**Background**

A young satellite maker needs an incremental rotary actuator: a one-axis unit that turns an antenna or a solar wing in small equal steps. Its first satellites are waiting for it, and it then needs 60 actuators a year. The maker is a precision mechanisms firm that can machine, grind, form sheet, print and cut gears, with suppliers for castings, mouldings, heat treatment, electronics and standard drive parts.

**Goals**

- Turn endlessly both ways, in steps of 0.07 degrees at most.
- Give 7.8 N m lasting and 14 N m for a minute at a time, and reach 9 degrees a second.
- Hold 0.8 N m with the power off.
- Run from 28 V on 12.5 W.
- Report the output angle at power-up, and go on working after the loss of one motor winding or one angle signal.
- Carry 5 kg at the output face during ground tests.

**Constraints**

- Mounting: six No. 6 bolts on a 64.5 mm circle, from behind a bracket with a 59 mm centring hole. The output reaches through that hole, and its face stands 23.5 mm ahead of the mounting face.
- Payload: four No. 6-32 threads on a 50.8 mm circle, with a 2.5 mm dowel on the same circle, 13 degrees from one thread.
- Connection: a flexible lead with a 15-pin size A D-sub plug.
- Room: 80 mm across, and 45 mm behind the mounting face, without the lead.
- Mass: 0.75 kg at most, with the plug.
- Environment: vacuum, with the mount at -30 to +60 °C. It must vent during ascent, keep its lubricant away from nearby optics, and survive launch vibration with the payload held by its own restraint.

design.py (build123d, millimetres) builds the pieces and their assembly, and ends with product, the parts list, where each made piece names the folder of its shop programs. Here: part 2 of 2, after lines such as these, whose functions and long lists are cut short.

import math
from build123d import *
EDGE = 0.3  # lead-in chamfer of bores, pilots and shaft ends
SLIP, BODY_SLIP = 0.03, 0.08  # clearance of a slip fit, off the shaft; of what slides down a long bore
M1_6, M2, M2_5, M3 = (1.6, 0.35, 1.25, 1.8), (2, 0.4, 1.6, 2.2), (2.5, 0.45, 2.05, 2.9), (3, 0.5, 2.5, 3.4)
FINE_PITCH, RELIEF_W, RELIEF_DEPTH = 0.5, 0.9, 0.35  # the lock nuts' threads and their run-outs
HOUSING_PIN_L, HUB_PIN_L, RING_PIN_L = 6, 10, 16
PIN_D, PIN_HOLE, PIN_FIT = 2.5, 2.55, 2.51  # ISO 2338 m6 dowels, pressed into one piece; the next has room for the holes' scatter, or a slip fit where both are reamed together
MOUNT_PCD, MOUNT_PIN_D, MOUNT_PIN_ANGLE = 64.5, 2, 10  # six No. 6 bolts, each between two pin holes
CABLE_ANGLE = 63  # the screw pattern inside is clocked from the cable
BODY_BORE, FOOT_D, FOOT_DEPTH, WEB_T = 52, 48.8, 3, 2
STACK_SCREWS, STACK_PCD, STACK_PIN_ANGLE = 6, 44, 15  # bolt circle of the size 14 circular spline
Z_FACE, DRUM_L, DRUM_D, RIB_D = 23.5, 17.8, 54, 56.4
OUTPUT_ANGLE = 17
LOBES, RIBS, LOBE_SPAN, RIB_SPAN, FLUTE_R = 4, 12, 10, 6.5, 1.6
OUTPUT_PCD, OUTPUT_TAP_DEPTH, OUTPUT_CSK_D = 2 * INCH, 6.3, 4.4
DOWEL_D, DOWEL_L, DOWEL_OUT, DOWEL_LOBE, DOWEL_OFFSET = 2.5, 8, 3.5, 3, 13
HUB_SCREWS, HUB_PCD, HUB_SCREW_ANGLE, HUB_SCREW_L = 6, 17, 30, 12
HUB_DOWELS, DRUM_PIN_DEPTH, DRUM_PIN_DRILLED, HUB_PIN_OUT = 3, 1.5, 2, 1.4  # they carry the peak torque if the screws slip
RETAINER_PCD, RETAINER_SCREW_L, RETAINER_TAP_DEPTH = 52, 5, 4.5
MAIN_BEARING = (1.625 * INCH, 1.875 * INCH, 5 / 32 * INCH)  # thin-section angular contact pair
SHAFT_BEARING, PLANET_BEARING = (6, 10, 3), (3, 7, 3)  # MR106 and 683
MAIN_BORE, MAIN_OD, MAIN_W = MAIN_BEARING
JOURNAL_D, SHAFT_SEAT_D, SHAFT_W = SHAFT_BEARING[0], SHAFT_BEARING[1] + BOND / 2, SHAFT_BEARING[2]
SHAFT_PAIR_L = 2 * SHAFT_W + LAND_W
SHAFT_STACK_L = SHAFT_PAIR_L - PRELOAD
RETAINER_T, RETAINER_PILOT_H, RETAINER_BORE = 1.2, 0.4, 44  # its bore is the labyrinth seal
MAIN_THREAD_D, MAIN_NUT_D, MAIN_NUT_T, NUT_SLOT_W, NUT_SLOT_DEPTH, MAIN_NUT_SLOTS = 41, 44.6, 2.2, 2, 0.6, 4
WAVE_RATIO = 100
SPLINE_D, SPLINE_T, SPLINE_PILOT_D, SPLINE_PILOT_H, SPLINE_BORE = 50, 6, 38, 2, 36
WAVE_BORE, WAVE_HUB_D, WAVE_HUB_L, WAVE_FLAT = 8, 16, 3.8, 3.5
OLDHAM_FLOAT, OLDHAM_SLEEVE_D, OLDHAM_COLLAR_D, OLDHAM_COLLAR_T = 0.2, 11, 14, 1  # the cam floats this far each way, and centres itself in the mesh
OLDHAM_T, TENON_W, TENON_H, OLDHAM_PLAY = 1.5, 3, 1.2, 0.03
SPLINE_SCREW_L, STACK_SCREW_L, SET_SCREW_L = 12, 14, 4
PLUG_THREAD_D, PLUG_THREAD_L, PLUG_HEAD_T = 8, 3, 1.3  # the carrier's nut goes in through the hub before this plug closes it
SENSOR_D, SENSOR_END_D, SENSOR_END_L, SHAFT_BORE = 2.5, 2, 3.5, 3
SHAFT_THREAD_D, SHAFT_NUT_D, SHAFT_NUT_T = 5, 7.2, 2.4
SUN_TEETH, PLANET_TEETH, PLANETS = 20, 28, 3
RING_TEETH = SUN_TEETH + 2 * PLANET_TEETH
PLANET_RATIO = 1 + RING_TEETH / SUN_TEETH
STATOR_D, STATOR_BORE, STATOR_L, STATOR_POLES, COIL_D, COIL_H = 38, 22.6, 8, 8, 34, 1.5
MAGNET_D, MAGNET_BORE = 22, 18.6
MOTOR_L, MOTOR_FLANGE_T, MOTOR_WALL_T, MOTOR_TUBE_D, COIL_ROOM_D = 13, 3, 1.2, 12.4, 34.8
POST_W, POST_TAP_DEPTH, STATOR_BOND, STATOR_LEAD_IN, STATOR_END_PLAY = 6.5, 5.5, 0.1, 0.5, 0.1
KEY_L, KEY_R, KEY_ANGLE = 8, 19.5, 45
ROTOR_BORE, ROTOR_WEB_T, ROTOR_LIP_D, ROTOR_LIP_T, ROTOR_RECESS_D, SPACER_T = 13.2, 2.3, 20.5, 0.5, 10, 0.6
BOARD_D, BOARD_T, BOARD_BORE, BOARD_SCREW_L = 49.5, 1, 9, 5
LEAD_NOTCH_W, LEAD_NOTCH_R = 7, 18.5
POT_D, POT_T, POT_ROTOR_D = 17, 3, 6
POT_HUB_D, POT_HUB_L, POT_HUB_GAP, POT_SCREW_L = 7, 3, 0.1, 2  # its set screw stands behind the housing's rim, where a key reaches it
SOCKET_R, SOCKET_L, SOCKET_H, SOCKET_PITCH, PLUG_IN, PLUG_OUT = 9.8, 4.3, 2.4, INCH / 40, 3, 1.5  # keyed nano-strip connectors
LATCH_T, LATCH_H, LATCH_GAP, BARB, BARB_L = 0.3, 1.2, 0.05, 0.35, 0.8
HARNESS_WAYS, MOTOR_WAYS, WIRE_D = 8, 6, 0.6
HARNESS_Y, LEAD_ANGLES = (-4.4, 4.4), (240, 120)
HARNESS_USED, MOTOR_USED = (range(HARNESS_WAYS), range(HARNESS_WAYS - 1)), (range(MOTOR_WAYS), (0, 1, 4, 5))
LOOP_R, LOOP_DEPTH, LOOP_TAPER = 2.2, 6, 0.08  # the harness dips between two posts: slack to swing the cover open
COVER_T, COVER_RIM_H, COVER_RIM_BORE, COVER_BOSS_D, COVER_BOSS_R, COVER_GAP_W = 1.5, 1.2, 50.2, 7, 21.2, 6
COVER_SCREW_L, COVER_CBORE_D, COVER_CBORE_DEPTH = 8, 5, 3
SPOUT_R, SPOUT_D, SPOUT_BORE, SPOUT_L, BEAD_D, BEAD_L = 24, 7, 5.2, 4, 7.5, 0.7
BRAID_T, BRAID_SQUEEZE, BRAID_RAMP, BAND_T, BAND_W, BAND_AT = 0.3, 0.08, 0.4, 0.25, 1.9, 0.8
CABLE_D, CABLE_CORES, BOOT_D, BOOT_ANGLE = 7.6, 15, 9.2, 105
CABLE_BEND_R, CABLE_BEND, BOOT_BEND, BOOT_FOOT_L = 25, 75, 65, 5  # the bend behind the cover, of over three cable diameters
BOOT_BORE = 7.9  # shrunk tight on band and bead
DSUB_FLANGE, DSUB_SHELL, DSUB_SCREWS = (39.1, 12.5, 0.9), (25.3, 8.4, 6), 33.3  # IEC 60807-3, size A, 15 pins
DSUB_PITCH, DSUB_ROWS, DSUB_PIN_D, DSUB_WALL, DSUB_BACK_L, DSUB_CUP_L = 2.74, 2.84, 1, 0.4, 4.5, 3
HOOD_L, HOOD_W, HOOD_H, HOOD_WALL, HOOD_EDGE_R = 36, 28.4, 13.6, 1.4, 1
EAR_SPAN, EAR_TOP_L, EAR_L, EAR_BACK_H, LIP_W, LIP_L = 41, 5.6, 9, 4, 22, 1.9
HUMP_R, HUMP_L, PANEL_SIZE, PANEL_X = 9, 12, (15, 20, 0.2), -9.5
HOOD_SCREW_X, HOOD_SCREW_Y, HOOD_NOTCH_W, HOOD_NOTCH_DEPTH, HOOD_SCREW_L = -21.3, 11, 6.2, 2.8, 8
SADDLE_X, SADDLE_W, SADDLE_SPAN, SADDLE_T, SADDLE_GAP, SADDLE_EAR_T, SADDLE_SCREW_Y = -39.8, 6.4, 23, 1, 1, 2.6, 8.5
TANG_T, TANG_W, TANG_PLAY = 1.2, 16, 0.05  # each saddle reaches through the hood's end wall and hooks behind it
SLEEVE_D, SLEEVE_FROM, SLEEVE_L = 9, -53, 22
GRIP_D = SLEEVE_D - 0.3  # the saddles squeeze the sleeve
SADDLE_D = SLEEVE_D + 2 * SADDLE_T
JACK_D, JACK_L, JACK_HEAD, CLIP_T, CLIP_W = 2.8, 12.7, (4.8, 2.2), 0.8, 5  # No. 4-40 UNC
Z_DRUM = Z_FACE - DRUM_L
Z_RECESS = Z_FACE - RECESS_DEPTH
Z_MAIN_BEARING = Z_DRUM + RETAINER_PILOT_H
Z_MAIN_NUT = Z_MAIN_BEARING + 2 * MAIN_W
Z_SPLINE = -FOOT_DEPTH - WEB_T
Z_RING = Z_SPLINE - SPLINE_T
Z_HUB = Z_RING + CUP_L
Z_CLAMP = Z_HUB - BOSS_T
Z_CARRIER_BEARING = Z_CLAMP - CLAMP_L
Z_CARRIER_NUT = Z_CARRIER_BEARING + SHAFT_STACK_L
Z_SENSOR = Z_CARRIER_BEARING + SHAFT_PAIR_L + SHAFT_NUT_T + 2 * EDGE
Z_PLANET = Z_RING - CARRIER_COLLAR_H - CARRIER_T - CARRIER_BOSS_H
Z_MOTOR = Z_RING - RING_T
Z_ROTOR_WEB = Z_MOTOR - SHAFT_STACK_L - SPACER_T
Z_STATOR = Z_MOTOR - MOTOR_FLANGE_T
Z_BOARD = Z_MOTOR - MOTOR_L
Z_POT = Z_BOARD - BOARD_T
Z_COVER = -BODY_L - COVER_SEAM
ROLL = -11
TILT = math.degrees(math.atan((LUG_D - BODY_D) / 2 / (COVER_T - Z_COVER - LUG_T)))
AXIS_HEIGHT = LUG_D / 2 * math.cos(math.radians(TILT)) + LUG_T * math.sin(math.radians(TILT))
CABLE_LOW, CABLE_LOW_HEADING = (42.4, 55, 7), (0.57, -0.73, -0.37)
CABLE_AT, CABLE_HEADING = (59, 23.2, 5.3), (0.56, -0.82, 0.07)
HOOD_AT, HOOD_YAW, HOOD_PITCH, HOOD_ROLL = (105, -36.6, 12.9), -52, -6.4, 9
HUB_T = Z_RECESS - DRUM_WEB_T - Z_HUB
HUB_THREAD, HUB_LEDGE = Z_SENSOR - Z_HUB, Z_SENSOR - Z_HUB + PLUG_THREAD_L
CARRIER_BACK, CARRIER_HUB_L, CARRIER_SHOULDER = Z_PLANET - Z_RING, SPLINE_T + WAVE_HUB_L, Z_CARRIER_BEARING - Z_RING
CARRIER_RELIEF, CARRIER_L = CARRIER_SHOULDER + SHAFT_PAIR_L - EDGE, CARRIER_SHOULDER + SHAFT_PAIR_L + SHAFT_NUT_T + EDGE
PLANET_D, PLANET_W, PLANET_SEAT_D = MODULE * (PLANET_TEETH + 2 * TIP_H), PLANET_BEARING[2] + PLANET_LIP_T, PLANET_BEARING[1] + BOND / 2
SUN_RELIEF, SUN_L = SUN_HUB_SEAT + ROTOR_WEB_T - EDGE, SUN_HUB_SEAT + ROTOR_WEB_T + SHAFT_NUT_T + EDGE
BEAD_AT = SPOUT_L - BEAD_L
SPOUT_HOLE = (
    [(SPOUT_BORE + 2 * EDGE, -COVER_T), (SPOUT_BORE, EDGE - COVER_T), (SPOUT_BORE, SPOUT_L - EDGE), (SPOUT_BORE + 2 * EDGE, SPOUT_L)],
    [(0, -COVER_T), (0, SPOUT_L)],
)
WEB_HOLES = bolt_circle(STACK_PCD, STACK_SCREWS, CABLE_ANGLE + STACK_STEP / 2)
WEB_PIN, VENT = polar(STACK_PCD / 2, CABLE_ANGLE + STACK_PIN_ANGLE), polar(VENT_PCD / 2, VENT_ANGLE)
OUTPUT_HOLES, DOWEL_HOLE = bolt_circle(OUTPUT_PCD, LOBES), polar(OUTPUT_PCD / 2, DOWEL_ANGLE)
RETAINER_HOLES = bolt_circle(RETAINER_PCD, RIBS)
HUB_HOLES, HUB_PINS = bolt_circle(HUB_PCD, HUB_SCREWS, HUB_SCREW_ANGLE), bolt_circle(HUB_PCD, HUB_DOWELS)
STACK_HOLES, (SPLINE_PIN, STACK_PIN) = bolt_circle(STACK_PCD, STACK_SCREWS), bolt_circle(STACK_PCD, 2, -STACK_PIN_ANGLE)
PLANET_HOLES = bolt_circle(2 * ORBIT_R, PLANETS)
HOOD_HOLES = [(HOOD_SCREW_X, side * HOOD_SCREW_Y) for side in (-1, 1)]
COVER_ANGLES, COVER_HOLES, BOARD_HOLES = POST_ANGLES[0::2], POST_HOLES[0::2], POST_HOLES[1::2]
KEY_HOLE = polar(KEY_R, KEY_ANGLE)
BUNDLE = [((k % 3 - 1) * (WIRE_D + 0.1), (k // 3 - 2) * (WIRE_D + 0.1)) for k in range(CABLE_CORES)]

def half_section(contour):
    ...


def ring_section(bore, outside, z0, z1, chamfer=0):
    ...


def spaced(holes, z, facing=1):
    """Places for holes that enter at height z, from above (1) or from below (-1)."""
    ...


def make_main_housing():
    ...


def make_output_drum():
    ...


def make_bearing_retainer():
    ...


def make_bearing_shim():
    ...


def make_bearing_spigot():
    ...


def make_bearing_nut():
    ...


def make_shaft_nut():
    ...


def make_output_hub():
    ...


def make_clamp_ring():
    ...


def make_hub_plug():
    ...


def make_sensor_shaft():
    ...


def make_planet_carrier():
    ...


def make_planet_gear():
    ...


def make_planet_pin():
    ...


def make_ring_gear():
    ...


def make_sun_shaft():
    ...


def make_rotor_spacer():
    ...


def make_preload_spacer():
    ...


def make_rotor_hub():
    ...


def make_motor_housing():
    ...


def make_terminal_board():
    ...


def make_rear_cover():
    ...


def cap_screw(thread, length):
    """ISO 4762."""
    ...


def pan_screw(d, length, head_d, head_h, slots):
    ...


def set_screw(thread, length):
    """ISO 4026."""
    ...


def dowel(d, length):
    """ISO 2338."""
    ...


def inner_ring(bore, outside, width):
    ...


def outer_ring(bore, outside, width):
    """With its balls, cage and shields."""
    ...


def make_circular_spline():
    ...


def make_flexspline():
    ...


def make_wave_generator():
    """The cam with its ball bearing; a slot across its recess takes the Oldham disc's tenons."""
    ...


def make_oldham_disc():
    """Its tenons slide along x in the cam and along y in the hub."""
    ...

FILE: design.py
def make_oldham_hub():
    collar = OLDHAM_COLLAR_T - OLDHAM_PLAY
    outside = [(OLDHAM_COLLAR_D, 0), (OLDHAM_COLLAR_D, collar), (OLDHAM_SLEEVE_D, collar), (OLDHAM_SLEEVE_D, SPLINE_T), (WAVE_HUB_D, SPLINE_T), (WAVE_HUB_D, CARRIER_HUB_L, EDGE)]
    with BuildPart() as part:
        revolve(half_section((outside, [(WAVE_BORE, 0, EDGE), (WAVE_BORE, CARRIER_HUB_L)])), Axis.Z)
        with BuildSketch(Plane.XY.offset(SPLINE_T)):
            Rectangle(TENON_W, 2 * WAVE_HUB_D)
            Circle(OLDHAM_SLEEVE_D / 2, mode=Mode.SUBTRACT)
        extrude(amount=TENON_H, mode=Mode.SUBTRACT)
        with BuildSketch(Plane.YZ):
            with Locations((0, SPLINE_T + WAVE_HUB_L / 2)):
                Circle(M3[0] / 2)
        extrude(amount=WAVE_HUB_D / 2, mode=Mode.SUBTRACT)
    return part.part


def make_stator():
    """Eight poles, each with a primary and a redundant coil; the keyway lies behind a pole."""
    with BuildPart() as part:
        revolve(ring_section(STATOR_BORE, STATOR_D, 0, STATOR_L, EDGE), Axis.Z)
        with Locations(spaced([KEY_HOLE], STATOR_L)):
            Hole((PIN_D + STATOR_BOND) / 2, STATOR_L)
        with BuildSketch():
            Circle(COIL_D / 2)
            Circle(STATOR_BORE / 2 + 1, mode=Mode.SUBTRACT)
            with PolarLocations(COIL_D / 2, STATOR_POLES, 180 / STATOR_POLES):
                Rectangle(COIL_D / 2, 1, mode=Mode.SUBTRACT)
        coils = part.pending_faces[:]
        extrude(amount=-COIL_H)
        extrude(coils, STATOR_L + COIL_H)
    return part.part


def make_magnet_ring():
    with BuildPart() as part:
        revolve(half_section(([(MAGNET_D, 0), (MAGNET_D, STATOR_L)], [(MAGNET_BORE, 0, EDGE), (MAGNET_BORE, STATOR_L, EDGE)])), Axis.Z)
    return part.part


def make_potentiometer():
    with BuildPart() as part:
        revolve(ring_section(POT_ROTOR_D + 0.1, POT_D, 0, POT_T, EDGE), Axis.Z)
    return part.part


def make_potentiometer_rotor():
    """With its stainless hub, which a set screw locks on the sensor shaft at any angle."""
    hub, end = POT_T + POT_HUB_GAP, POT_T + POT_HUB_GAP + POT_HUB_L
    outside = [(POT_ROTOR_D, 0), (POT_ROTOR_D, hub), (POT_HUB_D, hub), (POT_HUB_D, end, EDGE / 2)]
    with BuildPart() as part:
        revolve(half_section((outside, [(SENSOR_D + SLIP, 0, EDGE), (SENSOR_D + SLIP, end)])), Axis.Z)
        with BuildSketch(Plane.YZ):
            with Locations((0, hub + POT_HUB_L / 2)):
                Circle(M2[0] / 2)
        extrude(amount=POT_HUB_D / 2, mode=Mode.SUBTRACT)
    return part.part


def socket_width(ways):
    return SOCKET_PITCH * (ways + 2)


def way_offset(ways, k):
    return SOCKET_PITCH * (k - (ways - 1) / 2)


def plug_section(ways, play=0):
    """Across a lead's plug, with its key."""
    with BuildSketch(Plane.YZ) as section:
        with Locations((0, SOCKET_H / 2)):
            Rectangle(SOCKET_PITCH * (ways + 0.6) + play, SOCKET_H / 2 + play)
        with Locations((SOCKET_PITCH, 0.75 * SOCKET_H)):
            Rectangle(SOCKET_PITCH + play, SOCKET_H / 5 + play)
    return section.sketch


def socket(ways):
    """Its mouth looks toward +x."""
    with BuildPart() as part:
        Box(SOCKET_L, socket_width(ways), SOCKET_H, align=(Align.MAX, Align.CENTER, Align.MIN))
        extrude(plug_section(ways, SLIP), PLUG_IN, dir=(-1, 0, 0), mode=Mode.SUBTRACT)
    return part.part


def lead_plug(ways):
    """A latch on each side springs in behind the socket."""
    side, catch = socket_width(ways) / 2 + LATCH_GAP, -SOCKET_L - LATCH_GAP
    with BuildPart() as part:
        extrude(plug_section(ways), PLUG_IN, dir=(-1, 0, 0))
        with Locations((0, 0, SOCKET_H / 2)):
            Box(PLUG_OUT, 2 * (side + LATCH_T), SOCKET_H - 0.4, align=(Align.MIN, Align.CENTER, Align.CENTER))
        with BuildSketch(Plane.XY.offset(SOCKET_H / 2)):
            tip = catch - BARB_L
            Polygon((0, side), (0, side + LATCH_T), (tip, side + LATCH_T), (tip, side), (catch, side - LATCH_GAP - BARB), (catch, side), align=None)
            mirror(about=Plane.XZ)
        extrude(amount=LATCH_H / 2, both=True)
    return part.part


def make_wire_potting():
    """Epoxy that fills the spout round the wires; its flared ends lock it in."""
    with BuildPart() as part:
        revolve(half_section(SPOUT_HOLE), Axis.Z)
        with Locations(spaced(BUNDLE, SPOUT_L)):
            Hole(WIRE_D / 2, SPOUT_L + COVER_T)
    return part.part


def make_braid_end():
    """The overbraid's end, opened over the spout's bead; the band squeezes it on to the neck."""
    lie = [(SPOUT_D, EDGE), (SPOUT_D, BEAD_AT - BRAID_RAMP), (BEAD_D, BEAD_AT), (BEAD_D, SPOUT_L), (SPOUT_D, SPOUT_L + BRAID_RAMP), (SPOUT_D, BOOT_FOOT_L)]
    with BuildPart() as part:
        revolve(half_section(([(d + 2 * BRAID_T, z) for d, z in lie], [(d - BRAID_SQUEEZE, z) for d, z in lie[:2]] + lie[2:])), Axis.Z)
    return part.part


def make_braid_band():
    with BuildPart() as part:
        revolve(ring_section(CABLE_D, CABLE_D + 2 * BAND_T, 0, BAND_W), Axis.Z)
    return part.part


def make_cable_boot():
    """A heat-shrink boot over the band and the start of the cable; it bends with the cable, toward +x."""
    with BuildPart() as part:
        revolve(ring_section(BOOT_BORE, BOOT_D, 0, BOOT_FOOT_L), Axis.Z)
        with BuildSketch(Plane.XY.offset(BOOT_FOOT_L)):
            Circle(BOOT_D / 2)
            Circle(CABLE_D / 2, mode=Mode.SUBTRACT)
        revolve(axis=Axis((CABLE_BEND_R, 0, BOOT_FOOT_L), (0, 1, 0)), revolution_arc=BOOT_BEND)
    return part.part


def make_cable_sleeve():
    with BuildPart() as part:
        with BuildSketch(Plane.YZ):
            Circle(SLEEVE_D / 2)
            Circle(CABLE_D / 2, mode=Mode.SUBTRACT)
        extrude(amount=SLEEVE_L)
    return part.part


def d_shell(grow):
    """The size A shell's outline, wide side up."""
    width, height, _ = DSUB_SHELL
    with BuildSketch(Plane.YZ) as outline:
        Trapezoid(width + 1 + 2 * grow, height + 2 * grow, 80, rotation=180)
        fillet(outline.vertices(), 2.4 + grow)
    return outline.sketch


DSUB_PINS = [((k - (CABLE_CORES - 1) / 2) * DSUB_PITCH / 2, DSUB_ROWS / 2 * (-1) ** k) for k in range(CABLE_CORES)]


def make_dsub_plug():
    width, height, thickness = DSUB_FLANGE
    shell, mouth = d_shell(DSUB_WALL), d_shell(0)
    with BuildPart() as part:
        with BuildSketch(Plane.YZ):
            RectangleRounded(width, height, 1)
            with GridLocations(DSUB_SCREWS, 1, 2, 1):
                Circle(JACK_D / 2 + 0.15, mode=Mode.SUBTRACT)
        extrude(amount=thickness)
        extrude(shell, thickness + DSUB_SHELL[2], dir=(1, 0, 0))
        extrude(Pos(thickness, 0, 0) * mouth, DSUB_SHELL[2], dir=(1, 0, 0), mode=Mode.SUBTRACT)
        extrude(mouth, DSUB_BACK_L, dir=(-1, 0, 0))
        with BuildSketch(Plane.YZ.offset(-DSUB_BACK_L - DSUB_CUP_L)):
            with Locations(DSUB_PINS):
                Circle(DSUB_PIN_D / 2)
        extrude(amount=DSUB_BACK_L + DSUB_CUP_L + DSUB_SHELL[2])
        for side, dimples in ((1, 7), (-1, 6)):
            with BuildSketch(Plane.XY.offset(side * (DSUB_SHELL[1] / 2 + DSUB_WALL))):
                with Locations((thickness + DSUB_SHELL[2] / 2, 0)), GridLocations(1, DSUB_PITCH, 1, dimples):
                    SlotOverall(2.2, 1)
            extrude(amount=DSUB_WALL / 2, both=True, mode=Mode.SUBTRACT)
    return part.part


def ear_side(grow=0):
    with BuildSketch(Plane.XZ) as side:
        Polygon((0, 0), (0, HOOD_H / 2), (-EAR_TOP_L - grow, HOOD_H / 2), (-EAR_L - grow, EAR_BACK_H / 2), (-EAR_L - grow, 0), align=None)
    return side.sketch


def hood_half(tapped):
    top, room_w = HOOD_H / 2, DSUB_SHELL[0] + 0.7
    ears = ear_side()
    with BuildPart() as part:
        extrude(ears, EAR_SPAN / 2, both=True)
        Box(HOOD_L, HOOD_W, top, align=(Align.MAX, Align.CENTER, Align.MIN))
        fillet(part.edges().filter_by(Axis.X).group_by(Axis.Z)[-1], HOOD_EDGE_R)
        with BuildSketch(Plane.XY):
            Polygon((-HOOD_L, 0), (HUMP_L - HOOD_L + 1, 0), (HUMP_L - HOOD_L + 1, top), (HUMP_L - HOOD_L - 1, HUMP_R), (-HOOD_L, HUMP_R), align=None)
        revolve(axis=Axis.X, revolution_arc=180)
        with BuildSketch(Plane.XZ):
            flange_t, flange_h = DSUB_FLANGE[2], DSUB_FLANGE[1] / 2
            Polygon((0, flange_h), (flange_t, flange_h), (flange_t, flange_h - 1.2), (LIP_L, flange_h - 1.2), (LIP_L, top), (0, top), align=None)
        extrude(amount=LIP_W / 2, both=True)
        with BuildSketch():
            with Locations((HOOD_WALL - HOOD_L, 0)):
                Rectangle(HOOD_L, room_w, align=(Align.MIN, Align.CENTER))
            with Locations((HOOD_SCREW_X, 0)), GridLocations(1, HOOD_W, 1, 2):
                SlotCenterToCenter(HOOD_W - 2 * HOOD_SCREW_Y, HOOD_NOTCH_W + 2, rotation=90, mode=Mode.SUBTRACT)
            Rectangle(HOOD_L, HOOD_W, align=(Align.MIN, Align.CENTER), mode=Mode.SUBTRACT)
        extrude(amount=top - HOOD_WALL, mode=Mode.SUBTRACT)
        with BuildSketch(Plane.YZ.offset(-HOOD_L)):
            Circle(SADDLE_D / 2)
        extrude(amount=HOOD_WALL + 2 * TANG_T, mode=Mode.SUBTRACT)
        with BuildSketch(Plane.YZ):
            with GridLocations(DSUB_SCREWS, 1, 2, 1):
                Circle(JACK_D / 2 + 0.1)
        extrude(amount=-EAR_L, mode=Mode.SUBTRACT)
        if not tapped:
            with BuildSketch(Plane.XY.offset(top)):
                with Locations((HOOD_SCREW_X, 0)), GridLocations(1, HOOD_W, 1, 2):
                    SlotCenterToCenter(HOOD_W - 2 * HOOD_SCREW_Y, HOOD_NOTCH_W, rotation=90)
            extrude(amount=-HOOD_NOTCH_DEPTH, mode=Mode.SUBTRACT)
        with Locations(spaced(HOOD_HOLES, 0, -1)):
            Hole(M2_5[0 if tapped else 3] / 2, top - 1)
        with BuildSketch(Plane.XY.offset(top)):
            with Locations((PANEL_X, 0)):
                RectangleRounded(*PANEL_SIZE[:2], 1)
        extrude(amount=-PANEL_SIZE[2], mode=Mode.SUBTRACT)
    return part.part


def make_cable_saddle():
    """One ear is tapped, the other takes the screw of the opposite saddle."""
    half_l = -HOOD_L - SADDLE_X
    tang = half_l + HOOD_WALL + TANG_PLAY
    with BuildPart() as part:
        with BuildSketch(Plane.XY.offset(SADDLE_GAP / 2)):
            SlotOverall(SADDLE_SPAN, SADDLE_W, rotation=90)
        extrude(amount=SADDLE_EAR_T)
        with BuildSketch(Plane.YZ.offset(-half_l)):
            Circle(SADDLE_D / 2)
            with Locations((0, SADDLE_GAP / 2)):
                Rectangle(SADDLE_SPAN, SADDLE_SPAN, align=(Align.CENTER, Align.MAX), mode=Mode.SUBTRACT)
        extrude(amount=half_l + tang + TANG_T)
        with Locations((tang, 0, SADDLE_GAP / 2)):
            Box(TANG_T, TANG_W, HOOD_H / 2 - HOOD_WALL - TANG_PLAY - SADDLE_GAP / 2, align=(Align.MIN, Align.CENTER, Align.MIN))
        Cylinder(GRIP_D / 2, SADDLE_SPAN, rotation=(0, 90, 0), mode=Mode.SUBTRACT)
        for side, d in ((1, M3[3]), (-1, M3[0])):
            with Locations((0, side * SADDLE_SCREW_Y)):
                Hole(d / 2)
    return part.part


def make_screw_clip():
    """The bent retainer that keeps a jack screw on the hood's ear."""
    ear, grown = ear_side(), ear_side(CLIP_T)
    with BuildPart() as part:
        extrude(grown, CLIP_W / 2, both=True)
        extrude(ear, CLIP_W, both=True, mode=Mode.SUBTRACT)
        split(bisect_by=Plane.XY.offset(HOOD_H / 2 - HOOD_EDGE_R), keep=Keep.BOTTOM)
        mirror(about=Plane.XY)
        Cylinder(JACK_D / 2, HOOD_L, rotation=(0, 90, 0), mode=Mode.SUBTRACT)
    return part.part


if __name__ == "__main__":
    axis_frame = Pos(0, 0, AXIS_HEIGHT) * Rot(90 - TILT, 0, 0) * Rot(0, 0, ROLL)
    hood = Pos(*HOOD_AT) * Rot(0, 0, HOOD_YAW) * Rot(0, HOOD_PITCH, 0) * Rot(HOOD_ROLL, 0, 0)
    flip = Rot(180, 0, 0)

    def fixed(z, at=(0, 0)):
        return axis_frame * Pos(*at, z)

    def output(z, at=(0, 0)):
        return axis_frame * Rot(0, 0, OUTPUT_ANGLE) * Pos(*at, z)

    def rear(z, at=(0, 0)):
        """Looks to the rear, with x toward the cable."""
        return axis_frame * Rot(0, 0, CABLE_ANGLE) * Pos(0, 0, z) * flip * Pos(*at)

    def forward(z):
        return rear(z) * flip

    planets = [rear(Z_PLANET, at) * Rot(0, 0, k * 360 / PLANETS * (1 + SUN_TEETH / PLANET_TEETH) + 180 / PLANET_TEETH) for k, at in enumerate(PLANET_HOLES)]
    main_bearings = [fixed(Z_MAIN_BEARING + k * MAIN_W) for k in range(2)]
    pairs = forward(Z_CARRIER_BEARING), rear(Z_MOTOR)
    outer_seats = [place * Pos(0, 0, z) for place in pairs for z in (0, SHAFT_PAIR_L - SHAFT_W)]
    inner_seats = [place * Pos(0, 0, z) for place in pairs for z in (0, SHAFT_STACK_L - SHAFT_W)]
    harness_mouths = [rear(Z_POT, (SOCKET_R + SOCKET_L, y)) for y in HARNESS_Y]
    motor_mouths = [rear(Z_POT) * Rot(0, 0, angle) * Pos(SOCKET_R + SOCKET_L, 0) for angle in LEAD_ANGLES]
    pot_rotor = output(Z_POT) * flip
    spout = rear(Z_COVER - COVER_T, (SPOUT_R, 0))
    boot = spout * Rot(0, 0, BOOT_ANGLE)
    saddles = [hood * Pos(SADDLE_X, 0, 0) * Rot(turn, 0, 0) for turn in (0, 180)]
    jacks = [hood * Pos(0, side * DSUB_SCREWS / 2, 0) for side in (-1, 1)]

    planet_gear, planet_pin, shaft_nut = make_planet_gear(), make_planet_pin(), make_shaft_nut()
    m3_screw, saddle, clip = cap_screw(M3, HUB_SCREW_L), make_cable_saddle(), make_screw_clip()

    assembly = Compound(children=[
        fixed(0) * make_main_housing(),  # Main housing-1
        fixed(Z_SPLINE + (WEB_T - HOUSING_PIN_L) / 2, WEB_PIN) * dowel(PIN_D, HOUSING_PIN_L),  # Housing dowel-1
        fixed(-FOOT_DEPTH) * make_bearing_spigot(),  # Bearing spigot-1
        *[place * inner_ring(*MAIN_BEARING) for place in main_bearings],  # Output bearing inner ring
        *[place * outer_ring(*MAIN_BEARING) for place in main_bearings],  # Output bearing outer ring
        fixed(Z_MAIN_NUT) * make_bearing_nut(),  # Bearing nut-1
        output(Z_DRUM) * make_output_drum(),  # Output drum-1
        output(Z_FACE + DOWEL_OUT - DOWEL_L, DOWEL_HOLE) * dowel(DOWEL_D, DOWEL_L),  # Output dowel-1
        output(Z_MAIN_NUT) * make_bearing_shim(),  # Bearing shim-1
        output(Z_DRUM) * make_bearing_retainer(),  # Bearing retainer-1
        *[output(Z_DRUM - RETAINER_T, at) * flip * cap_screw(M1_6, RETAINER_SCREW_L) for at in RETAINER_HOLES],  # Retainer screw
        output(Z_HUB) * make_output_hub(),  # Output hub-1
        *[output(Z_HUB + HUB_T + HUB_PIN_OUT - HUB_PIN_L, at) * dowel(PIN_D, HUB_PIN_L) for at in HUB_PINS],  # Hub dowel
        output(Z_SENSOR) * make_hub_plug(),  # Hub plug-1
        output(Z_SENSOR) * make_sensor_shaft(),  # Sensor shaft-1
        *[output(Z_RECESS, at) * m3_screw for at in HUB_HOLES],  # Hub screw
        rear(Z_SPLINE) * make_circular_spline(),  # Circular spline-1
        *[fixed(Z_RING, at) * flip * cap_screw(M3, SPLINE_SCREW_L) for at in WEB_HOLES],  # Spline screw
        output(Z_RING) * make_flexspline(),  # Flexspline-1
        output(Z_CLAMP) * make_clamp_ring(),  # Clamp ring-1
        forward(Z_RING) * make_wave_generator(),  # Wave generator-1
        forward(Z_RING) * make_oldham_disc(),  # Oldham disc-1
        forward(Z_RING) * make_oldham_hub(),  # Oldham hub-1
        forward(Z_RING) * Pos(WAVE_FLAT + SET_SCREW_L, 0, SPLINE_T + WAVE_HUB_L / 2) * Rot(0, 90, 0) * set_screw(M3, SET_SCREW_L),  # Set screw-1
        forward(Z_RING) * make_planet_carrier(),  # Planet carrier-1
        *[place * inner_ring(*SHAFT_BEARING) for place in inner_seats],  # Shaft bearing inner ring
        *[place * outer_ring(*SHAFT_BEARING) for place in outer_seats],  # Shaft bearing outer ring
        *[place * Pos(0, 0, SHAFT_W) * make_preload_spacer() for place in pairs],  # Preload spacer
        forward(Z_CARRIER_NUT) * shaft_nut,  # Shaft nut-1
        *[place * planet_gear for place in planets],  # Planet gear
        *[place * inner_ring(*PLANET_BEARING) for place in planets],  # Planet bearing inner ring
        *[place * outer_ring(*PLANET_BEARING) for place in planets],  # Planet bearing outer ring
        *[place * Pos(0, 0, PLANET_BEARING[2]) * planet_pin for place in planets],  # Planet pin
        rear(Z_RING) * make_ring_gear(),  # Ring gear-1
        rear(Z_SPLINE - EDGE, STACK_PIN) * dowel(PIN_D, RING_PIN_L),  # Ring dowel-1
        rear(Z_MOTOR) * make_motor_housing(),  # Motor housing-1
        *[rear(Z_MOTOR - MOTOR_FLANGE_T, at) * cap_screw(M3, STACK_SCREW_L) for at in STACK_HOLES],  # Motor screw
        rear(Z_MOTOR - EDGE, KEY_HOLE) * dowel(PIN_D, KEY_L),  # Stator key-1
        rear(Z_STATOR) * make_stator(),  # Motor stator-1
        rear(Z_MOTOR) * make_sun_shaft(),  # Sun shaft-1
        rear(Z_ROTOR_WEB + SPACER_T) * make_rotor_spacer(),  # Rotor spacer-1
        rear(Z_ROTOR_WEB) * make_rotor_hub(),  # Rotor hub-1
        rear(Z_STATOR) * make_magnet_ring(),  # Rotor magnet-1
        rear(Z_ROTOR_WEB - ROTOR_WEB_T) * shaft_nut,  # Shaft nut-2
        rear(Z_BOARD) * make_terminal_board(),  # Terminal board-1
        *[rear(Z_POT, at) * cap_screw(M2, BOARD_SCREW_L) for at in BOARD_HOLES],  # Board screw
        rear(Z_POT) * make_potentiometer(),  # Potentiometer-1
        pot_rotor * make_potentiometer_rotor(),  # Potentiometer rotor-1
        pot_rotor * Pos(SENSOR_D / 2 + POT_SCREW_L, 0, POT_T + POT_HUB_GAP + POT_HUB_L / 2) * Rot(0, 90, 0) * set_screw(M2, POT_SCREW_L),  # Potentiometer screw-1
        *[place * socket(HARNESS_WAYS) for place in harness_mouths],  # Harness socket
        *[place * lead_plug(HARNESS_WAYS) for place in harness_mouths],  # Harness plug
        *[place * socket(MOTOR_WAYS) for place in motor_mouths],  # Motor socket
        *[place * lead_plug(MOTOR_WAYS) for place in motor_mouths],  # Motor plug
        rear(Z_COVER) * make_rear_cover(),  # Rear cover-1
        *[rear(Z_COVER - COVER_T + COVER_CBORE_DEPTH, at) * cap_screw(M2_5, COVER_SCREW_L) for at in COVER_HOLES],  # Cover screw
        spout * make_wire_potting(),  # Wire potting-1
        spout * make_braid_end(),  # Braid end-1
        spout * Pos(0, 0, BAND_AT) * make_braid_band(),  # Braid band-1
        boot * make_cable_boot(),  # Cable boot-1
        hood * Pos(SLEEVE_FROM, 0, 0) * make_cable_sleeve(),  # Cable sleeve-1
        hood * make_dsub_plug(),  # D-sub plug-1
        hood * hood_half(tapped=False),  # Hood top-1
        hood * flip * hood_half(tapped=True),  # Hood bottom-1
        *[hood * Pos(*at, HOOD_H / 2 - HOOD_NOTCH_DEPTH) * pan_screw(M2_5[0], HOOD_SCREW_L, 5, 2.1, 2) for at in HOOD_HOLES],  # Hood screw
        *[place * saddle for place in saddles],  # Cable saddle
        *[place * Pos(0, SADDLE_SCREW_Y, SADDLE_GAP / 2 + SADDLE_EAR_T) * pan_screw(M3[0], 6, 5.6, 2.4, 2) for place in saddles],  # Saddle screw
        *[place * clip for place in jacks],  # Screw clip
        *[place * Pos(-EAR_L - CLIP_T, 0, 0) * Rot(0, -90, 0) * pan_screw(JACK_D, JACK_L, *JACK_HEAD, 1) for place in jacks],  # Jack screw
    ])

    def point(place, at=(0, 0, 0)):
        return list((place * Pos(*at)).position)

    def way(place, toward=(0, 0, 1)):
        return list((place * Pos(*toward)).position - place.position)

    def via(place, at, toward):
        return ["frame", point(place, at), way(place, toward)]

    def copies(name, count, first=1):
        return [f"{name}-{k}" for k in range(first, first + count)]

    def bearing(name, k):
        return [f"{name} inner ring-{k}", f"{name} outer ring-{k}"]

    def made(folder, material, finish, *threads):
        return {"folder": folder, "material": material, "finish": finish, **({"threads": list(threads)} if threads else {})}

    def bought(name, material, finish, grams, *threads):
        return {"bought": name, "material": material, "finish": finish, "grams": grams, **({"threads": list(threads)} if threads else {})}

    def thread(d, pitch, start, end, male=False):
        return {"male": male, "d": d, "pitch": pitch, "from": list(start), "to": list(end)}

    def tapped(size, holes, z0, z1):
        return [thread(*size[:2], (*at, z0), (*at, z1)) for at in holes]

    def fine(d, z0, z1, male=False):
        return thread(d, FINE_PITCH, (0, 0, z0), (0, 0, z1), male)

    def put(names, toward, travel):
        return {"put": [names] if isinstance(names, str) else names, "from": toward, "travel": travel}

    def plug_in(name, mouth):
        return {"put": [name], "path": [way(mouth, (PLUG_IN + EDGE, 0, 0)), way(mouth, (0, 0, 15))]}

    def motor_lead(angle, k):
        place, y = rear(Z_POT) * Rot(0, 0, angle), way_offset(MOTOR_WAYS, k)
        low, high, bend_x = Z_POT - Z_STATOR + STATOR_L + 0.5, SOCKET_H / 2, LEAD_NOTCH_R + 1
        return [via(place, (COIL_D / 2 - 0.2, y, low), (1, 0, 0)), via(place, (bend_x, y, low), (1, 0, 0)),
                via(place, (bend_x + (high - low) / 2, y, (high + low) / 2), (0, 0, 1)),
                via(place, (bend_x, y, high), (-1, 0, 0)), via(place, (SOCKET_R + SOCKET_L + PLUG_OUT, y, high), (-1, 0, 0))]

    rows = sorted(y + math.copysign(1, -y) * way_offset(HARNESS_WAYS, k) for y, used in zip(HARNESS_Y, HARNESS_USED) for k in used)

    def harness_lead(k):
        (x, y), top = BUNDLE[k], rear(Z_POT)
        high, low, down = SOCKET_H / 2, LOOP_R - LOOP_DEPTH, SPOUT_R - 2 * LOOP_R
        loop = [(down - LOOP_R, high, 1, 0), (down, high - LOOP_R, 0, -1), (down, low, 0, -1), (down + LOOP_R, -LOOP_DEPTH, 1, 0), (SPOUT_R, low, 0, 1)]
        dip = [via(top, (r, rows[k] * (1 - LOOP_TAPER * n), z), (out, -rows[k] * LOOP_TAPER / 3 * bool(n), up)) for n, (r, z, out, up) in enumerate(loop)]
        return [via(top, (SOCKET_R + SOCKET_L + PLUG_OUT, rows[k], high), (1, 0, 0)), *dip, *[via(spout, (x, y, z), (0, 0, 1)) for z in (-COVER_T, BOOT_FOOT_L)]]

    def pin_lead(k):
        z, y = BUNDLE[k]
        return [via(hood, (SLEEVE_FROM + SLEEVE_L, y, z), (1, 0, 0)), via(hood, (-DSUB_BACK_L - DSUB_CUP_L, *DSUB_PINS[k]), (1, 0, 0))]

    def in_bend(angle):
        return via(boot * Pos(CABLE_BEND_R, 0, BOOT_FOOT_L) * Rot(0, angle, 0), (-CABLE_BEND_R, 0, 0), (0, 0, 1))

    front, back = way(axis_frame), way(axis_frame, (0, 0, -1))
    hood_up, hood_down, hood_back = way(hood), way(hood, (0, 0, -1)), way(hood, (-1, 0, 0))
    titanium, stainless, gear_steel = "titanium grade 2", "stainless steel 303", "stainless steel 420"
    # Before they go in, all gear teeth, the cup's bore and the Oldham tenons are grease-plated with a PFPE vacuum grease (Braycote 601EF), which the
    # bearings have too; a fluorocarbon barrier film on the labyrinth and the cover's seam keeps it in. Nothing else is oiled
    wave_set = "strain wave reducer component set, size 14, cup type, 100:1, with Oldham coupling, stainless, PFPE greased, boss reamed to order"
    main_pair = "thin-section angular contact ball bearing 41.275 x 47.625 x 3.97, 440C, PFPE greased"
    small_bearing, planet_bearing = "ball bearing MR106ZZ 6 x 10 x 3, 440C, PFPE greased", "ball bearing S683ZZ 3 x 7 x 3, 440C, PFPE greased"
    pot = "dual hollow-shaft potentiometer 10k, conductive film, 17 x 3, continuous turn, set-screw hub, 125 C"
    strip = "0.635 mm pitch, keyed, gold contacts, 1 A 50 V, 125 C"
    carrier_turns, wave_generator = -WAVE_RATIO, ["Wave generator-1", "Oldham disc-1", "Oldham hub-1"]
    sockets = [*copies("Harness socket", 2), *copies("Motor socket", 2)]

    product = {
        "name": "Incremental rotary actuator",
        "yearly": 60,
        "part_of": "spacecraft antenna gimbal or solar array drive",
        "stands": False,
        "mounted": ["Main housing-1"],
        "pieces": {
            "Main housing": made("main_housing", titanium, "titanium"),
            "Bearing spigot": made("bearing_spigot", titanium, "titanium"),
            "Bearing nut": made("bearing_nut", stainless, "stainless steel", fine(MAIN_THREAD_D, 0, MAIN_NUT_T)),
            "Output drum": made("output_drum", titanium, "titanium"),
            "Bearing shim": made("bearing_shim", stainless, "stainless steel"),
            "Bearing retainer": made("bearing_retainer", titanium, "titanium"),
            "Output hub": made("output_hub", titanium, "titanium", fine(PLUG_THREAD_D, HUB_THREAD, HUB_LEDGE)),
            "Hub plug": made("hub_plug", stainless, "stainless steel", fine(PLUG_THREAD_D, 0, PLUG_THREAD_L - RELIEF_W, True)),
            "Sensor shaft": made("sensor_shaft", stainless, "stainless steel"),
            "Clamp ring": made("clamp_ring", stainless, "stainless steel"),
            "Planet carrier": made("planet_carrier", stainless, "stainless steel", fine(SHAFT_THREAD_D, CARRIER_RELIEF + RELIEF_W, CARRIER_L, True)),
            "Shaft nut": made("shaft_nut", stainless, "stainless steel", fine(SHAFT_THREAD_D, 0, SHAFT_NUT_T)),
            "Planet gear": made("planet_gear", gear_steel, "steel"),
            "Planet pin": made("planet_pin", stainless, "stainless steel"),
            "Ring gear": made("ring_gear", gear_steel, "steel"),
            "Sun shaft": made("sun_shaft", gear_steel, "steel", fine(SHAFT_THREAD_D, SUN_RELIEF + RELIEF_W, SUN_L, True)),
            "Rotor spacer": made("rotor_spacer", stainless, "stainless steel"),
            "Preload spacer": made("preload_spacer", stainless, "stainless steel"),
            "Rotor hub": made("rotor_hub", "stainless steel 430", "stainless steel"),
            "Motor housing": made("motor_housing", titanium, "titanium"),
            "Terminal board": made("terminal_board", "FR4", "green"),
            "Rear cover": made("rear_cover", titanium, "titanium"),
            "Circular spline": bought(wave_set, "stainless steel", "steel", 42, *tapped(M3, STACK_HOLES, 0, SPLINE_T)),
            "Flexspline": bought(wave_set, "stainless steel", "steel", 12),
            "Wave generator": bought(wave_set, "stainless steel", "steel", 30),
            "Oldham disc": bought(wave_set, "stainless steel", "steel", 1.3),
            "Oldham hub": bought(wave_set, "stainless steel", "steel", 7, thread(*M3[:2], *[(x / 2, 0, SPLINE_T + WAVE_HUB_L / 2) for x in (WAVE_BORE, WAVE_HUB_D)])),
            "Output bearing inner ring": bought(main_pair, "stainless steel", "steel", 4),
            "Output bearing outer ring": bought(main_pair, "stainless steel", "steel", 7),
            "Shaft bearing inner ring": bought(small_bearing, "stainless steel", "steel", 0.3),
            "Shaft bearing outer ring": bought(small_bearing, "stainless steel", "steel", 0.5),
            "Planet bearing inner ring": bought(planet_bearing, "stainless steel", "steel", 0.15),
            "Planet bearing outer ring": bought(planet_bearing, "stainless steel", "steel", 0.3),
            "Motor stator": bought("frameless stepper motor stator 38 x 8 with keyway, two phases, redundant 180 C windings of 25 ohm, 0.5 A peak from 28 V, "
                                   "30 degree steps, 0.08 N m holding, 0.004 N m detent, with 10k thermistor", "electrical steel", "copper", 46),
            "Rotor magnet": bought("frameless stepper motor rotor, six-pole samarium cobalt ring 22 x 18.6 x 8", "samarium cobalt", "nickel", 7.2),
            "Potentiometer": bought(pot, "PPS-GF40", "black plastic", 1.5),
            "Potentiometer rotor": bought(pot, "stainless steel", "stainless steel", 1,
                                          thread(*M2[:2], *[(x / 2, 0, POT_T + POT_HUB_GAP + POT_HUB_L / 2) for x in (SENSOR_D, POT_HUB_D)])),
            "Harness socket": bought(f"nano-strip board socket, {HARNESS_WAYS} ways, side entry, {strip}", "PPS-GF40", "black plastic", 0.15),
            "Harness plug": bought(f"latching nano-strip plug, {HARNESS_WAYS} ways, {strip}", "PPS-GF40", "black plastic", 0.1),
            "Motor socket": bought(f"nano-strip board socket, {MOTOR_WAYS} ways, side entry, {strip}", "PPS-GF40", "black plastic", 0.1),
            "Motor plug": bought(f"latching nano-strip plug, {MOTOR_WAYS} ways, {strip}", "PPS-GF40", "black plastic", 0.1),
            "Wire potting": bought("flexible epoxy potting paste, low outgassing", "epoxy resin", "grey plastic", 0.15),
            "Braid end": {**bought("tinned copper overbraid, the end of the cable's own", "copper", "silver", 0.2), "flexible": True},
            "Braid band": bought("shield termination band clamp, 1.9 wide", "stainless steel", "stainless steel", 0.09),
            "Cable boot": bought("heat-shrink boot 9 x 33, adhesive lined", "rubber FKM", "black rubber", 1.2),
            "Cable sleeve": bought("heat-shrink sleeve 9 x 22", "rubber FKM", "black rubber", 0.7),
            "D-sub plug": bought("D-sub plug DA-15P, solder cups, 5 A", "brass", "nickel", 8),
            "Hood top": bought("D-sub size A die-cast hood, top half", "zinc", "nickel", 17),
            "Hood bottom": bought("D-sub size A die-cast hood, bottom half", "zinc", "nickel", 18, *tapped(M2_5, HOOD_HOLES, 0, HOOD_H / 2 - 1)),
            "Cable saddle": bought("D-sub hood cable saddle", "zinc", "nickel", 2.2, *tapped(M3, [(0, -SADDLE_SCREW_Y)], SADDLE_GAP / 2, SADDLE_GAP / 2 + SADDLE_EAR_T)),
            "Screw clip": bought("D-sub jack screw retaining clip", "stainless steel", "stainless steel", 0.3),
            "Jack screw": bought("D-sub captive jack screw 4-40 x 1/2", "stainless steel", "stainless steel", 0.8),
            "Housing dowel": {"bought": f"ISO2338 {PIN_D}x{HOUSING_PIN_L}"},
            "Hub dowel": {"bought": f"ISO2338 {PIN_D}x{HUB_PIN_L}"},
            "Ring dowel": {"bought": f"ISO2338 {PIN_D}x{RING_PIN_L}"},
            "Stator key": {"bought": f"ISO2338 {PIN_D}x{KEY_L}"},
            "Output dowel": {"bought": f"ISO2338 {DOWEL_D}x{DOWEL_L}", "finish": "stainless steel"},
            "Retainer screw": {"bought": f"ISO4762 M1.6x{RETAINER_SCREW_L}", "finish": "stainless steel"},
            "Hub screw": {"bought": f"ISO4762 M3x{HUB_SCREW_L}", "finish": "stainless steel"},
            "Spline screw": {"bought": f"ISO4762 M3x{SPLINE_SCREW_L}", "finish": "stainless steel"},
            "Motor screw": {"bought": f"ISO4762 M3x{STACK_SCREW_L}", "finish": "stainless steel"},
            "Board screw": {"bought": f"ISO4762 M2x{BOARD_SCREW_L}", "finish": "stainless steel"},
            "Cover screw": {"bought": f"ISO4762 M2.5x{COVER_SCREW_L}", "finish": "stainless steel"},
            "Set screw": {"bought": f"ISO4026 M3x{SET_SCREW_L}", "finish": "stainless steel"},
            "Potentiometer screw": {"bought": f"ISO4026 M2x{POT_SCREW_L}", "finish": "stainless steel"},
            "Hood screw": {"bought": f"ISO7045 M2.5x{HOOD_SCREW_L}", "finish": "stainless steel"},
            "Saddle screw": {"bought": "ISO7045 M3x6", "finish": "stainless steel"},
        },
        "bodies": {
            "frame": ["Main housing-1"],
            "output": ["Output drum-1", "Output dowel-1", "Bearing shim-1", "Bearing retainer-1", *copies("Retainer screw", RIBS), *copies("Output bearing outer ring", 2),
                       "Output hub-1", *copies("Hub dowel", HUB_DOWELS), "Hub plug-1", "Sensor shaft-1", *copies("Hub screw", HUB_SCREWS), "Flexspline-1", "Clamp ring-1",
                       *copies("Shaft bearing outer ring", 2), "Potentiometer rotor-1", "Potentiometer screw-1"],
            "carrier": ["Planet carrier-1", *wave_generator, "Set screw-1", "Shaft nut-1", "Preload spacer-1", *copies("Shaft bearing inner ring", 2),
                        *copies("Planet pin", PLANETS), *copies("Planet bearing inner ring", PLANETS)],
            **{f"planet {k}": [f"Planet gear-{k}", f"Planet bearing outer ring-{k}"] for k in range(1, PLANETS + 1)},
            "rotor": ["Sun shaft-1", "Preload spacer-2", "Rotor spacer-1", "Rotor hub-1", "Rotor magnet-1", "Shaft nut-2", *copies("Shaft bearing inner ring", 2, 3)],
        },
        # The cap screws are A4-80. They, the set screws, the hub plug and the nuts are locked with thread adhesive, which is listed for the nuts only
        # The hub screws are tightened to 1.3 N m on degreased faces, which then hold 16 N m before the dowels bear
        "joins": [
            ["Housing dowel-1", "Main housing-1", "press"], ["Output dowel-1", "Output drum-1", "press"], *[[pin, "Output hub-1", "press"] for pin in copies("Hub dowel", HUB_DOWELS)],
            ["Ring dowel-1", "Circular spline-1", "press"], ["Sensor shaft-1", "Hub plug-1", "press"], ["Stator key-1", "Motor housing-1", "press"],
            *[[ring, "Bearing spigot-1", "press"] for ring in copies("Output bearing inner ring", 2)],
            *[[ring, "Clamp ring-1", "glue"] for ring in copies("Shaft bearing outer ring", 2)],
            *[[ring, "Motor housing-1", "glue"] for ring in copies("Shaft bearing outer ring", 2, 3)],
            *[[f"Planet bearing outer ring-{k}", f"Planet gear-{k}", "glue"] for k in range(1, PLANETS + 1)],
            *[[pin, "Planet carrier-1", "press"] for pin in copies("Planet pin", PLANETS)],
            ["Bearing nut-1", "Bearing spigot-1", "glue"], ["Shaft nut-1", "Planet carrier-1", "glue"], ["Shaft nut-2", "Sun shaft-1", "glue"],
            ["Motor stator-1", "Motor housing-1", "glue"], ["Rotor magnet-1", "Rotor hub-1", "glue"],
            *[[part, "Terminal board-1", "solder"] for part in ("Potentiometer-1", *sockets)],
            *[[part.replace("socket", "plug"), part, "snap"] for part in sockets],
            ["Wire potting-1", "Rear cover-1", "glue"], ["Braid band-1", "Braid end-1", "clamp"], ["Braid end-1", "Rear cover-1", "clamp"], ["Cable boot-1", "Braid band-1", "glue"],
            ["Cable sleeve-1", "Cable saddle-1", "clamp"],
            # Each clip springs over the ears of both hood halves, and its jack screw is captive in it but free to turn
            *[[f"Screw clip-{k}", "Hood top-1", "clamp"] for k in (1, 2)], *[[f"Jack screw-{k}", f"Screw clip-{k}", "press"] for k in (1, 2)],
        ],
        # The hub is bolted into the drum on its ground pilot, and the three dowel holes are reamed through both in one pass, to the hub's press size.
        # The drum's are then opened to the slip size; the two stay a pair, and go together again as marked
        "tolerances": {"together": [["Output hub", "Output drum"]]},
        "joints": [
            {"name": "output", "type": "hinge", "on": "frame", "moves": "output", "at": point(main_bearings[1]), "axis": front},
            {"name": "carrier", "type": "hinge", "on": "output", "moves": "carrier", "at": point(pairs[0], (0, 0, SHAFT_PAIR_L / 2)), "axis": front},
            *[{"name": f"planet {k}", "type": "hinge", "on": "carrier", "moves": f"planet {k}", "at": point(place, (0, 0, PLANET_W / 2)), "axis": front}
              for k, place in enumerate(planets, 1)],
            {"name": "rotor", "type": "hinge", "on": "frame", "moves": "rotor", "at": point(pairs[1], (0, 0, SHAFT_PAIR_L / 2)), "axis": front},
        ],
        "couples": [
            {"follows": "carrier", "drive": "output", "ratio": carrier_turns - 1, "between": ["Wave generator-1", "Flexspline-1"], "unit": True},
            *[{"follows": f"planet {k}", "drive": "output", "ratio": -carrier_turns * RING_TEETH / PLANET_TEETH, "between": [f"Planet gear-{k}", "Ring gear-1"], "planet": True}
              for k in range(1, PLANETS + 1)],
            {"follows": "rotor", "drive": "output", "ratio": carrier_turns * PLANET_RATIO, "between": ["Sun shaft-1", "Planet gear-1"], "planet": True},
        ],
        # In full steps the motor carries 0.707 of its holding torque; through 480:1 at 60 % that is 16.3 N m at 0.5 A and 11.4 N m at 0.35 A.
        # The strain wave gear is rated 7.8 N m. There is no brake: without power the motor's detent holds over 1 N m.
        # For lasting work the driver gives 0.35 A: 6.1 W, which leave by motor housing, ring gear, circular spline and lugs, with the windings
        # some 40 K over the mount. It gives 0.5 A (12.5 W) for two minutes at most, and cuts off when the stator's thermistor reads 120 C.
        "drives": [{"joint": "output", "by": ["Motor stator-1", "Rotor magnet-1"], "rated": 7.8, "peak": 14, "speed": 9, "brake": False}],
        "tools": [{"on": "Output drum-1", "at": point(output(Z_FACE)), "payload_kg": 5}],
        "carries": [{"on": ["Output drum-1"], "newtons": 50}],
        # The stepper driver, its stop and both supplies are in the spacecraft's own electronics box; the cables end at the D-sub plug.
        # Motor rail, 28 V, chopped to 0.5 A a phase at most; a hot winding at full speed needs 26 V for that. Pins 1-4 reach the primary windings by J1 and J2,
        # and pins 12-15 the redundant windings by J4 and J3.
        # Sensor rail, 5 V 0.5 mA a track: pins 5-7 reach the primary potentiometer track by J1, and pins 9-11 the redundant one by J4.
        # Pin 8 reads the stator's thermistor against pin 7, by J1 and J2.
        # The cable's cores are laid up with fillers and taped to a firm round under the overbraid, so that the saddles grip them.
        # The overbraid bonds the case: it is banded to the cover's spout, and its drain wire is soldered to the plug's shell.
        "cables": [
            {"d": CABLE_D, "finish": "silver", "through": [
                *[in_bend(angle) for angle in (0, CABLE_BEND / 2, CABLE_BEND)], via(Location(), CABLE_LOW, CABLE_LOW_HEADING),
                via(Location(), CABLE_AT, CABLE_HEADING), via(hood, (SLEEVE_FROM, 0, 0), (1, 0, 0)), via(hood, (SLEEVE_FROM + SLEEVE_L, 0, 0), (1, 0, 0))]},
            *[{"d": WIRE_D, "finish": "red plastic", "through": motor_lead(angle, k)} for angle, used in zip(LEAD_ANGLES, MOTOR_USED) for k in used],
            *[{"d": WIRE_D, "finish": "white plastic", "through": lead(k)} for lead in (harness_lead, pin_lead) for k in range(CABLE_CORES)],
            {"d": WIRE_D, "finish": "silver", "through": [
                via(hood, (SLEEVE_FROM + SLEEVE_L, 0, (CABLE_D - WIRE_D) / 2), (1, 0, 0)), via(hood, (-DSUB_BACK_L, 0, (DSUB_SHELL[1] - WIRE_D) / 2), (1, 0, 0))]},
        ],
        "order": [
            {"group": "drum", "steps": [{"put": ["Output drum-1"]}, put("Output dowel-1", front, 10), put("Bearing shim-1", back, 12)]},
            {"group": "output", "steps": [
                {"put": ["Bearing spigot-1"]}, put("Bearing retainer-1", front, 20), put(bearing("Output bearing", 1), front, 20),
                put(bearing("Output bearing", 2), front, 20), put("Bearing nut-1", front, 10), put("@drum", front, 20), put(copies("Retainer screw", RIBS), back, 15)]},
            {"group": "hub", "steps": [{"put": ["Output hub-1"]}, put(copies("Hub dowel", HUB_DOWELS), front, 15)]},
            {"group": "sensor", "steps": [{"put": ["Hub plug-1"]}, put("Sensor shaft-1", back, 10)]},
            *[{"group": f"planet {k}", "steps": [{"put": [f"Planet gear-{k}"]}, put(bearing("Planet bearing", k), front, 6)]} for k in range(1, PLANETS + 1)],
            {"group": "clamp", "steps": [{"put": ["Clamp ring-1"]}, put(bearing("Shaft bearing", 2), front, 10)]},
            {"group": "carrier", "steps": [
                {"put": ["Planet carrier-1"]}, *[put(f"@planet {k}", back, 6) for k in range(1, PLANETS + 1)], put(copies("Planet pin", PLANETS), back, 10),
                put(wave_generator, front, 25), put("Set screw-1", way(forward(0), (1, 0, 0)), 15), put(bearing("Shaft bearing", 1), front, 15), put("Preload spacer-1", front, 12)]},
            {"group": "spline", "steps": [{"put": ["Circular spline-1"]}, put("Ring dowel-1", back, 15)]},
            {"group": "rotor", "steps": [{"put": ["Rotor hub-1"]}, put("Rotor magnet-1", front, 10)]},
            {"group": "motor", "steps": [
                {"put": ["Motor housing-1"]}, put("Stator key-1", back, 15), put(bearing("Shaft bearing", 3), front, 10), put("Sun shaft-1", front, 18),
                put("Preload spacer-2", back, 15), put(bearing("Shaft bearing", 4), back, 15),
                put("Rotor spacer-1", back, 10), put("Motor stator-1", back, 15), put("@rotor", back, 15), put("Shaft nut-2", back, 6)]},
            {"group": "board", "steps": [
                {"put": ["Terminal board-1"]}, put(sockets, back, 6), put(["Potentiometer-1", "Potentiometer rotor-1"], back, 6)]},
            {"group": "cable clamp", "steps": [
                {"put": ["Cable sleeve-1"]}, put("Cable saddle-1", hood_up, 15), put("Cable saddle-2", hood_down, 15), put("Saddle screw-1", hood_up, 15), put("Saddle screw-2", hood_down, 15)]},
            {"group": "hood", "steps": [
                {"put": ["Hood bottom-1"]}, put("D-sub plug-1", hood_up, 15), put("@cable clamp", hood_up, 15), put("Hood top-1", hood_up, 15),
                put(copies("Hood screw", 2), hood_up, 15), put(copies("Screw clip", 2), hood_back, 40), put(copies("Jack screw", 2), hood_back, 40)]},
            {"put": ["Main housing-1"]}, put("Housing dowel-1", front, 10), put("@output", front, 10),
            put("@spline", back, 40), put(copies("Spline screw", STACK_SCREWS), back, 40),
            # The clamp ring is held by its tube and turned on to the dowels while the cup is still open; the carrier then meets round seats only
            put("@hub", back, 60), put("Flexspline-1", back, 55), put("@clamp", back, 55), put(copies("Hub screw", HUB_SCREWS), front, 20),
            put("@carrier", back, 55), put("Shaft nut-1", front, 20), put("@sensor", front, 65),
            put("Ring gear-1", back, 35), put("@motor", back, 25), put(copies("Motor screw", STACK_SCREWS), back, 30),
            put("@board", back, 12), put(copies("Board screw", len(BOARD_HOLES)), back, 12),
            *[plug_in(part.replace("socket", "plug"), mouth) for part, mouth in zip(sockets, harness_mouths + motor_mouths)],
            # With the output on its index line, the potentiometer's rotor is turned to half voltage and locked there
            put("Potentiometer screw-1", way(pot_rotor, (1, 0, 0)), 10),
            put("Rear cover-1", back, 10), put(copies("Cover screw", len(COVER_HOLES)), back, 15), {"put": ["Wire potting-1"], "in_place": "poured"},
            {"put": ["Braid end-1"], "in_place": "opened"}, {"put": ["Braid band-1"], "in_place": "wound"}, put("Cable boot-1", back, 10), put("@hood", [0, 0, 1], 20),
        ],
        "show": [{"move": {"output": 90}, "seconds": 1.5}, {"move": {"output": 180}, "seconds": 1.5}, {"move": {"output": 0}, "seconds": 3, "steady": True}],
        "spec": {
            "grams": 600,
            "volts": 28,
            "watts": 12.5,
            "mates": [["Main housing-1", f"PCD {MOUNT_PCD}"], ["Output drum-1", f"PCD {OUTPUT_PCD}"]],
            "loads": [{"joint": "output", "newton_metres": 14}],
        },
    }
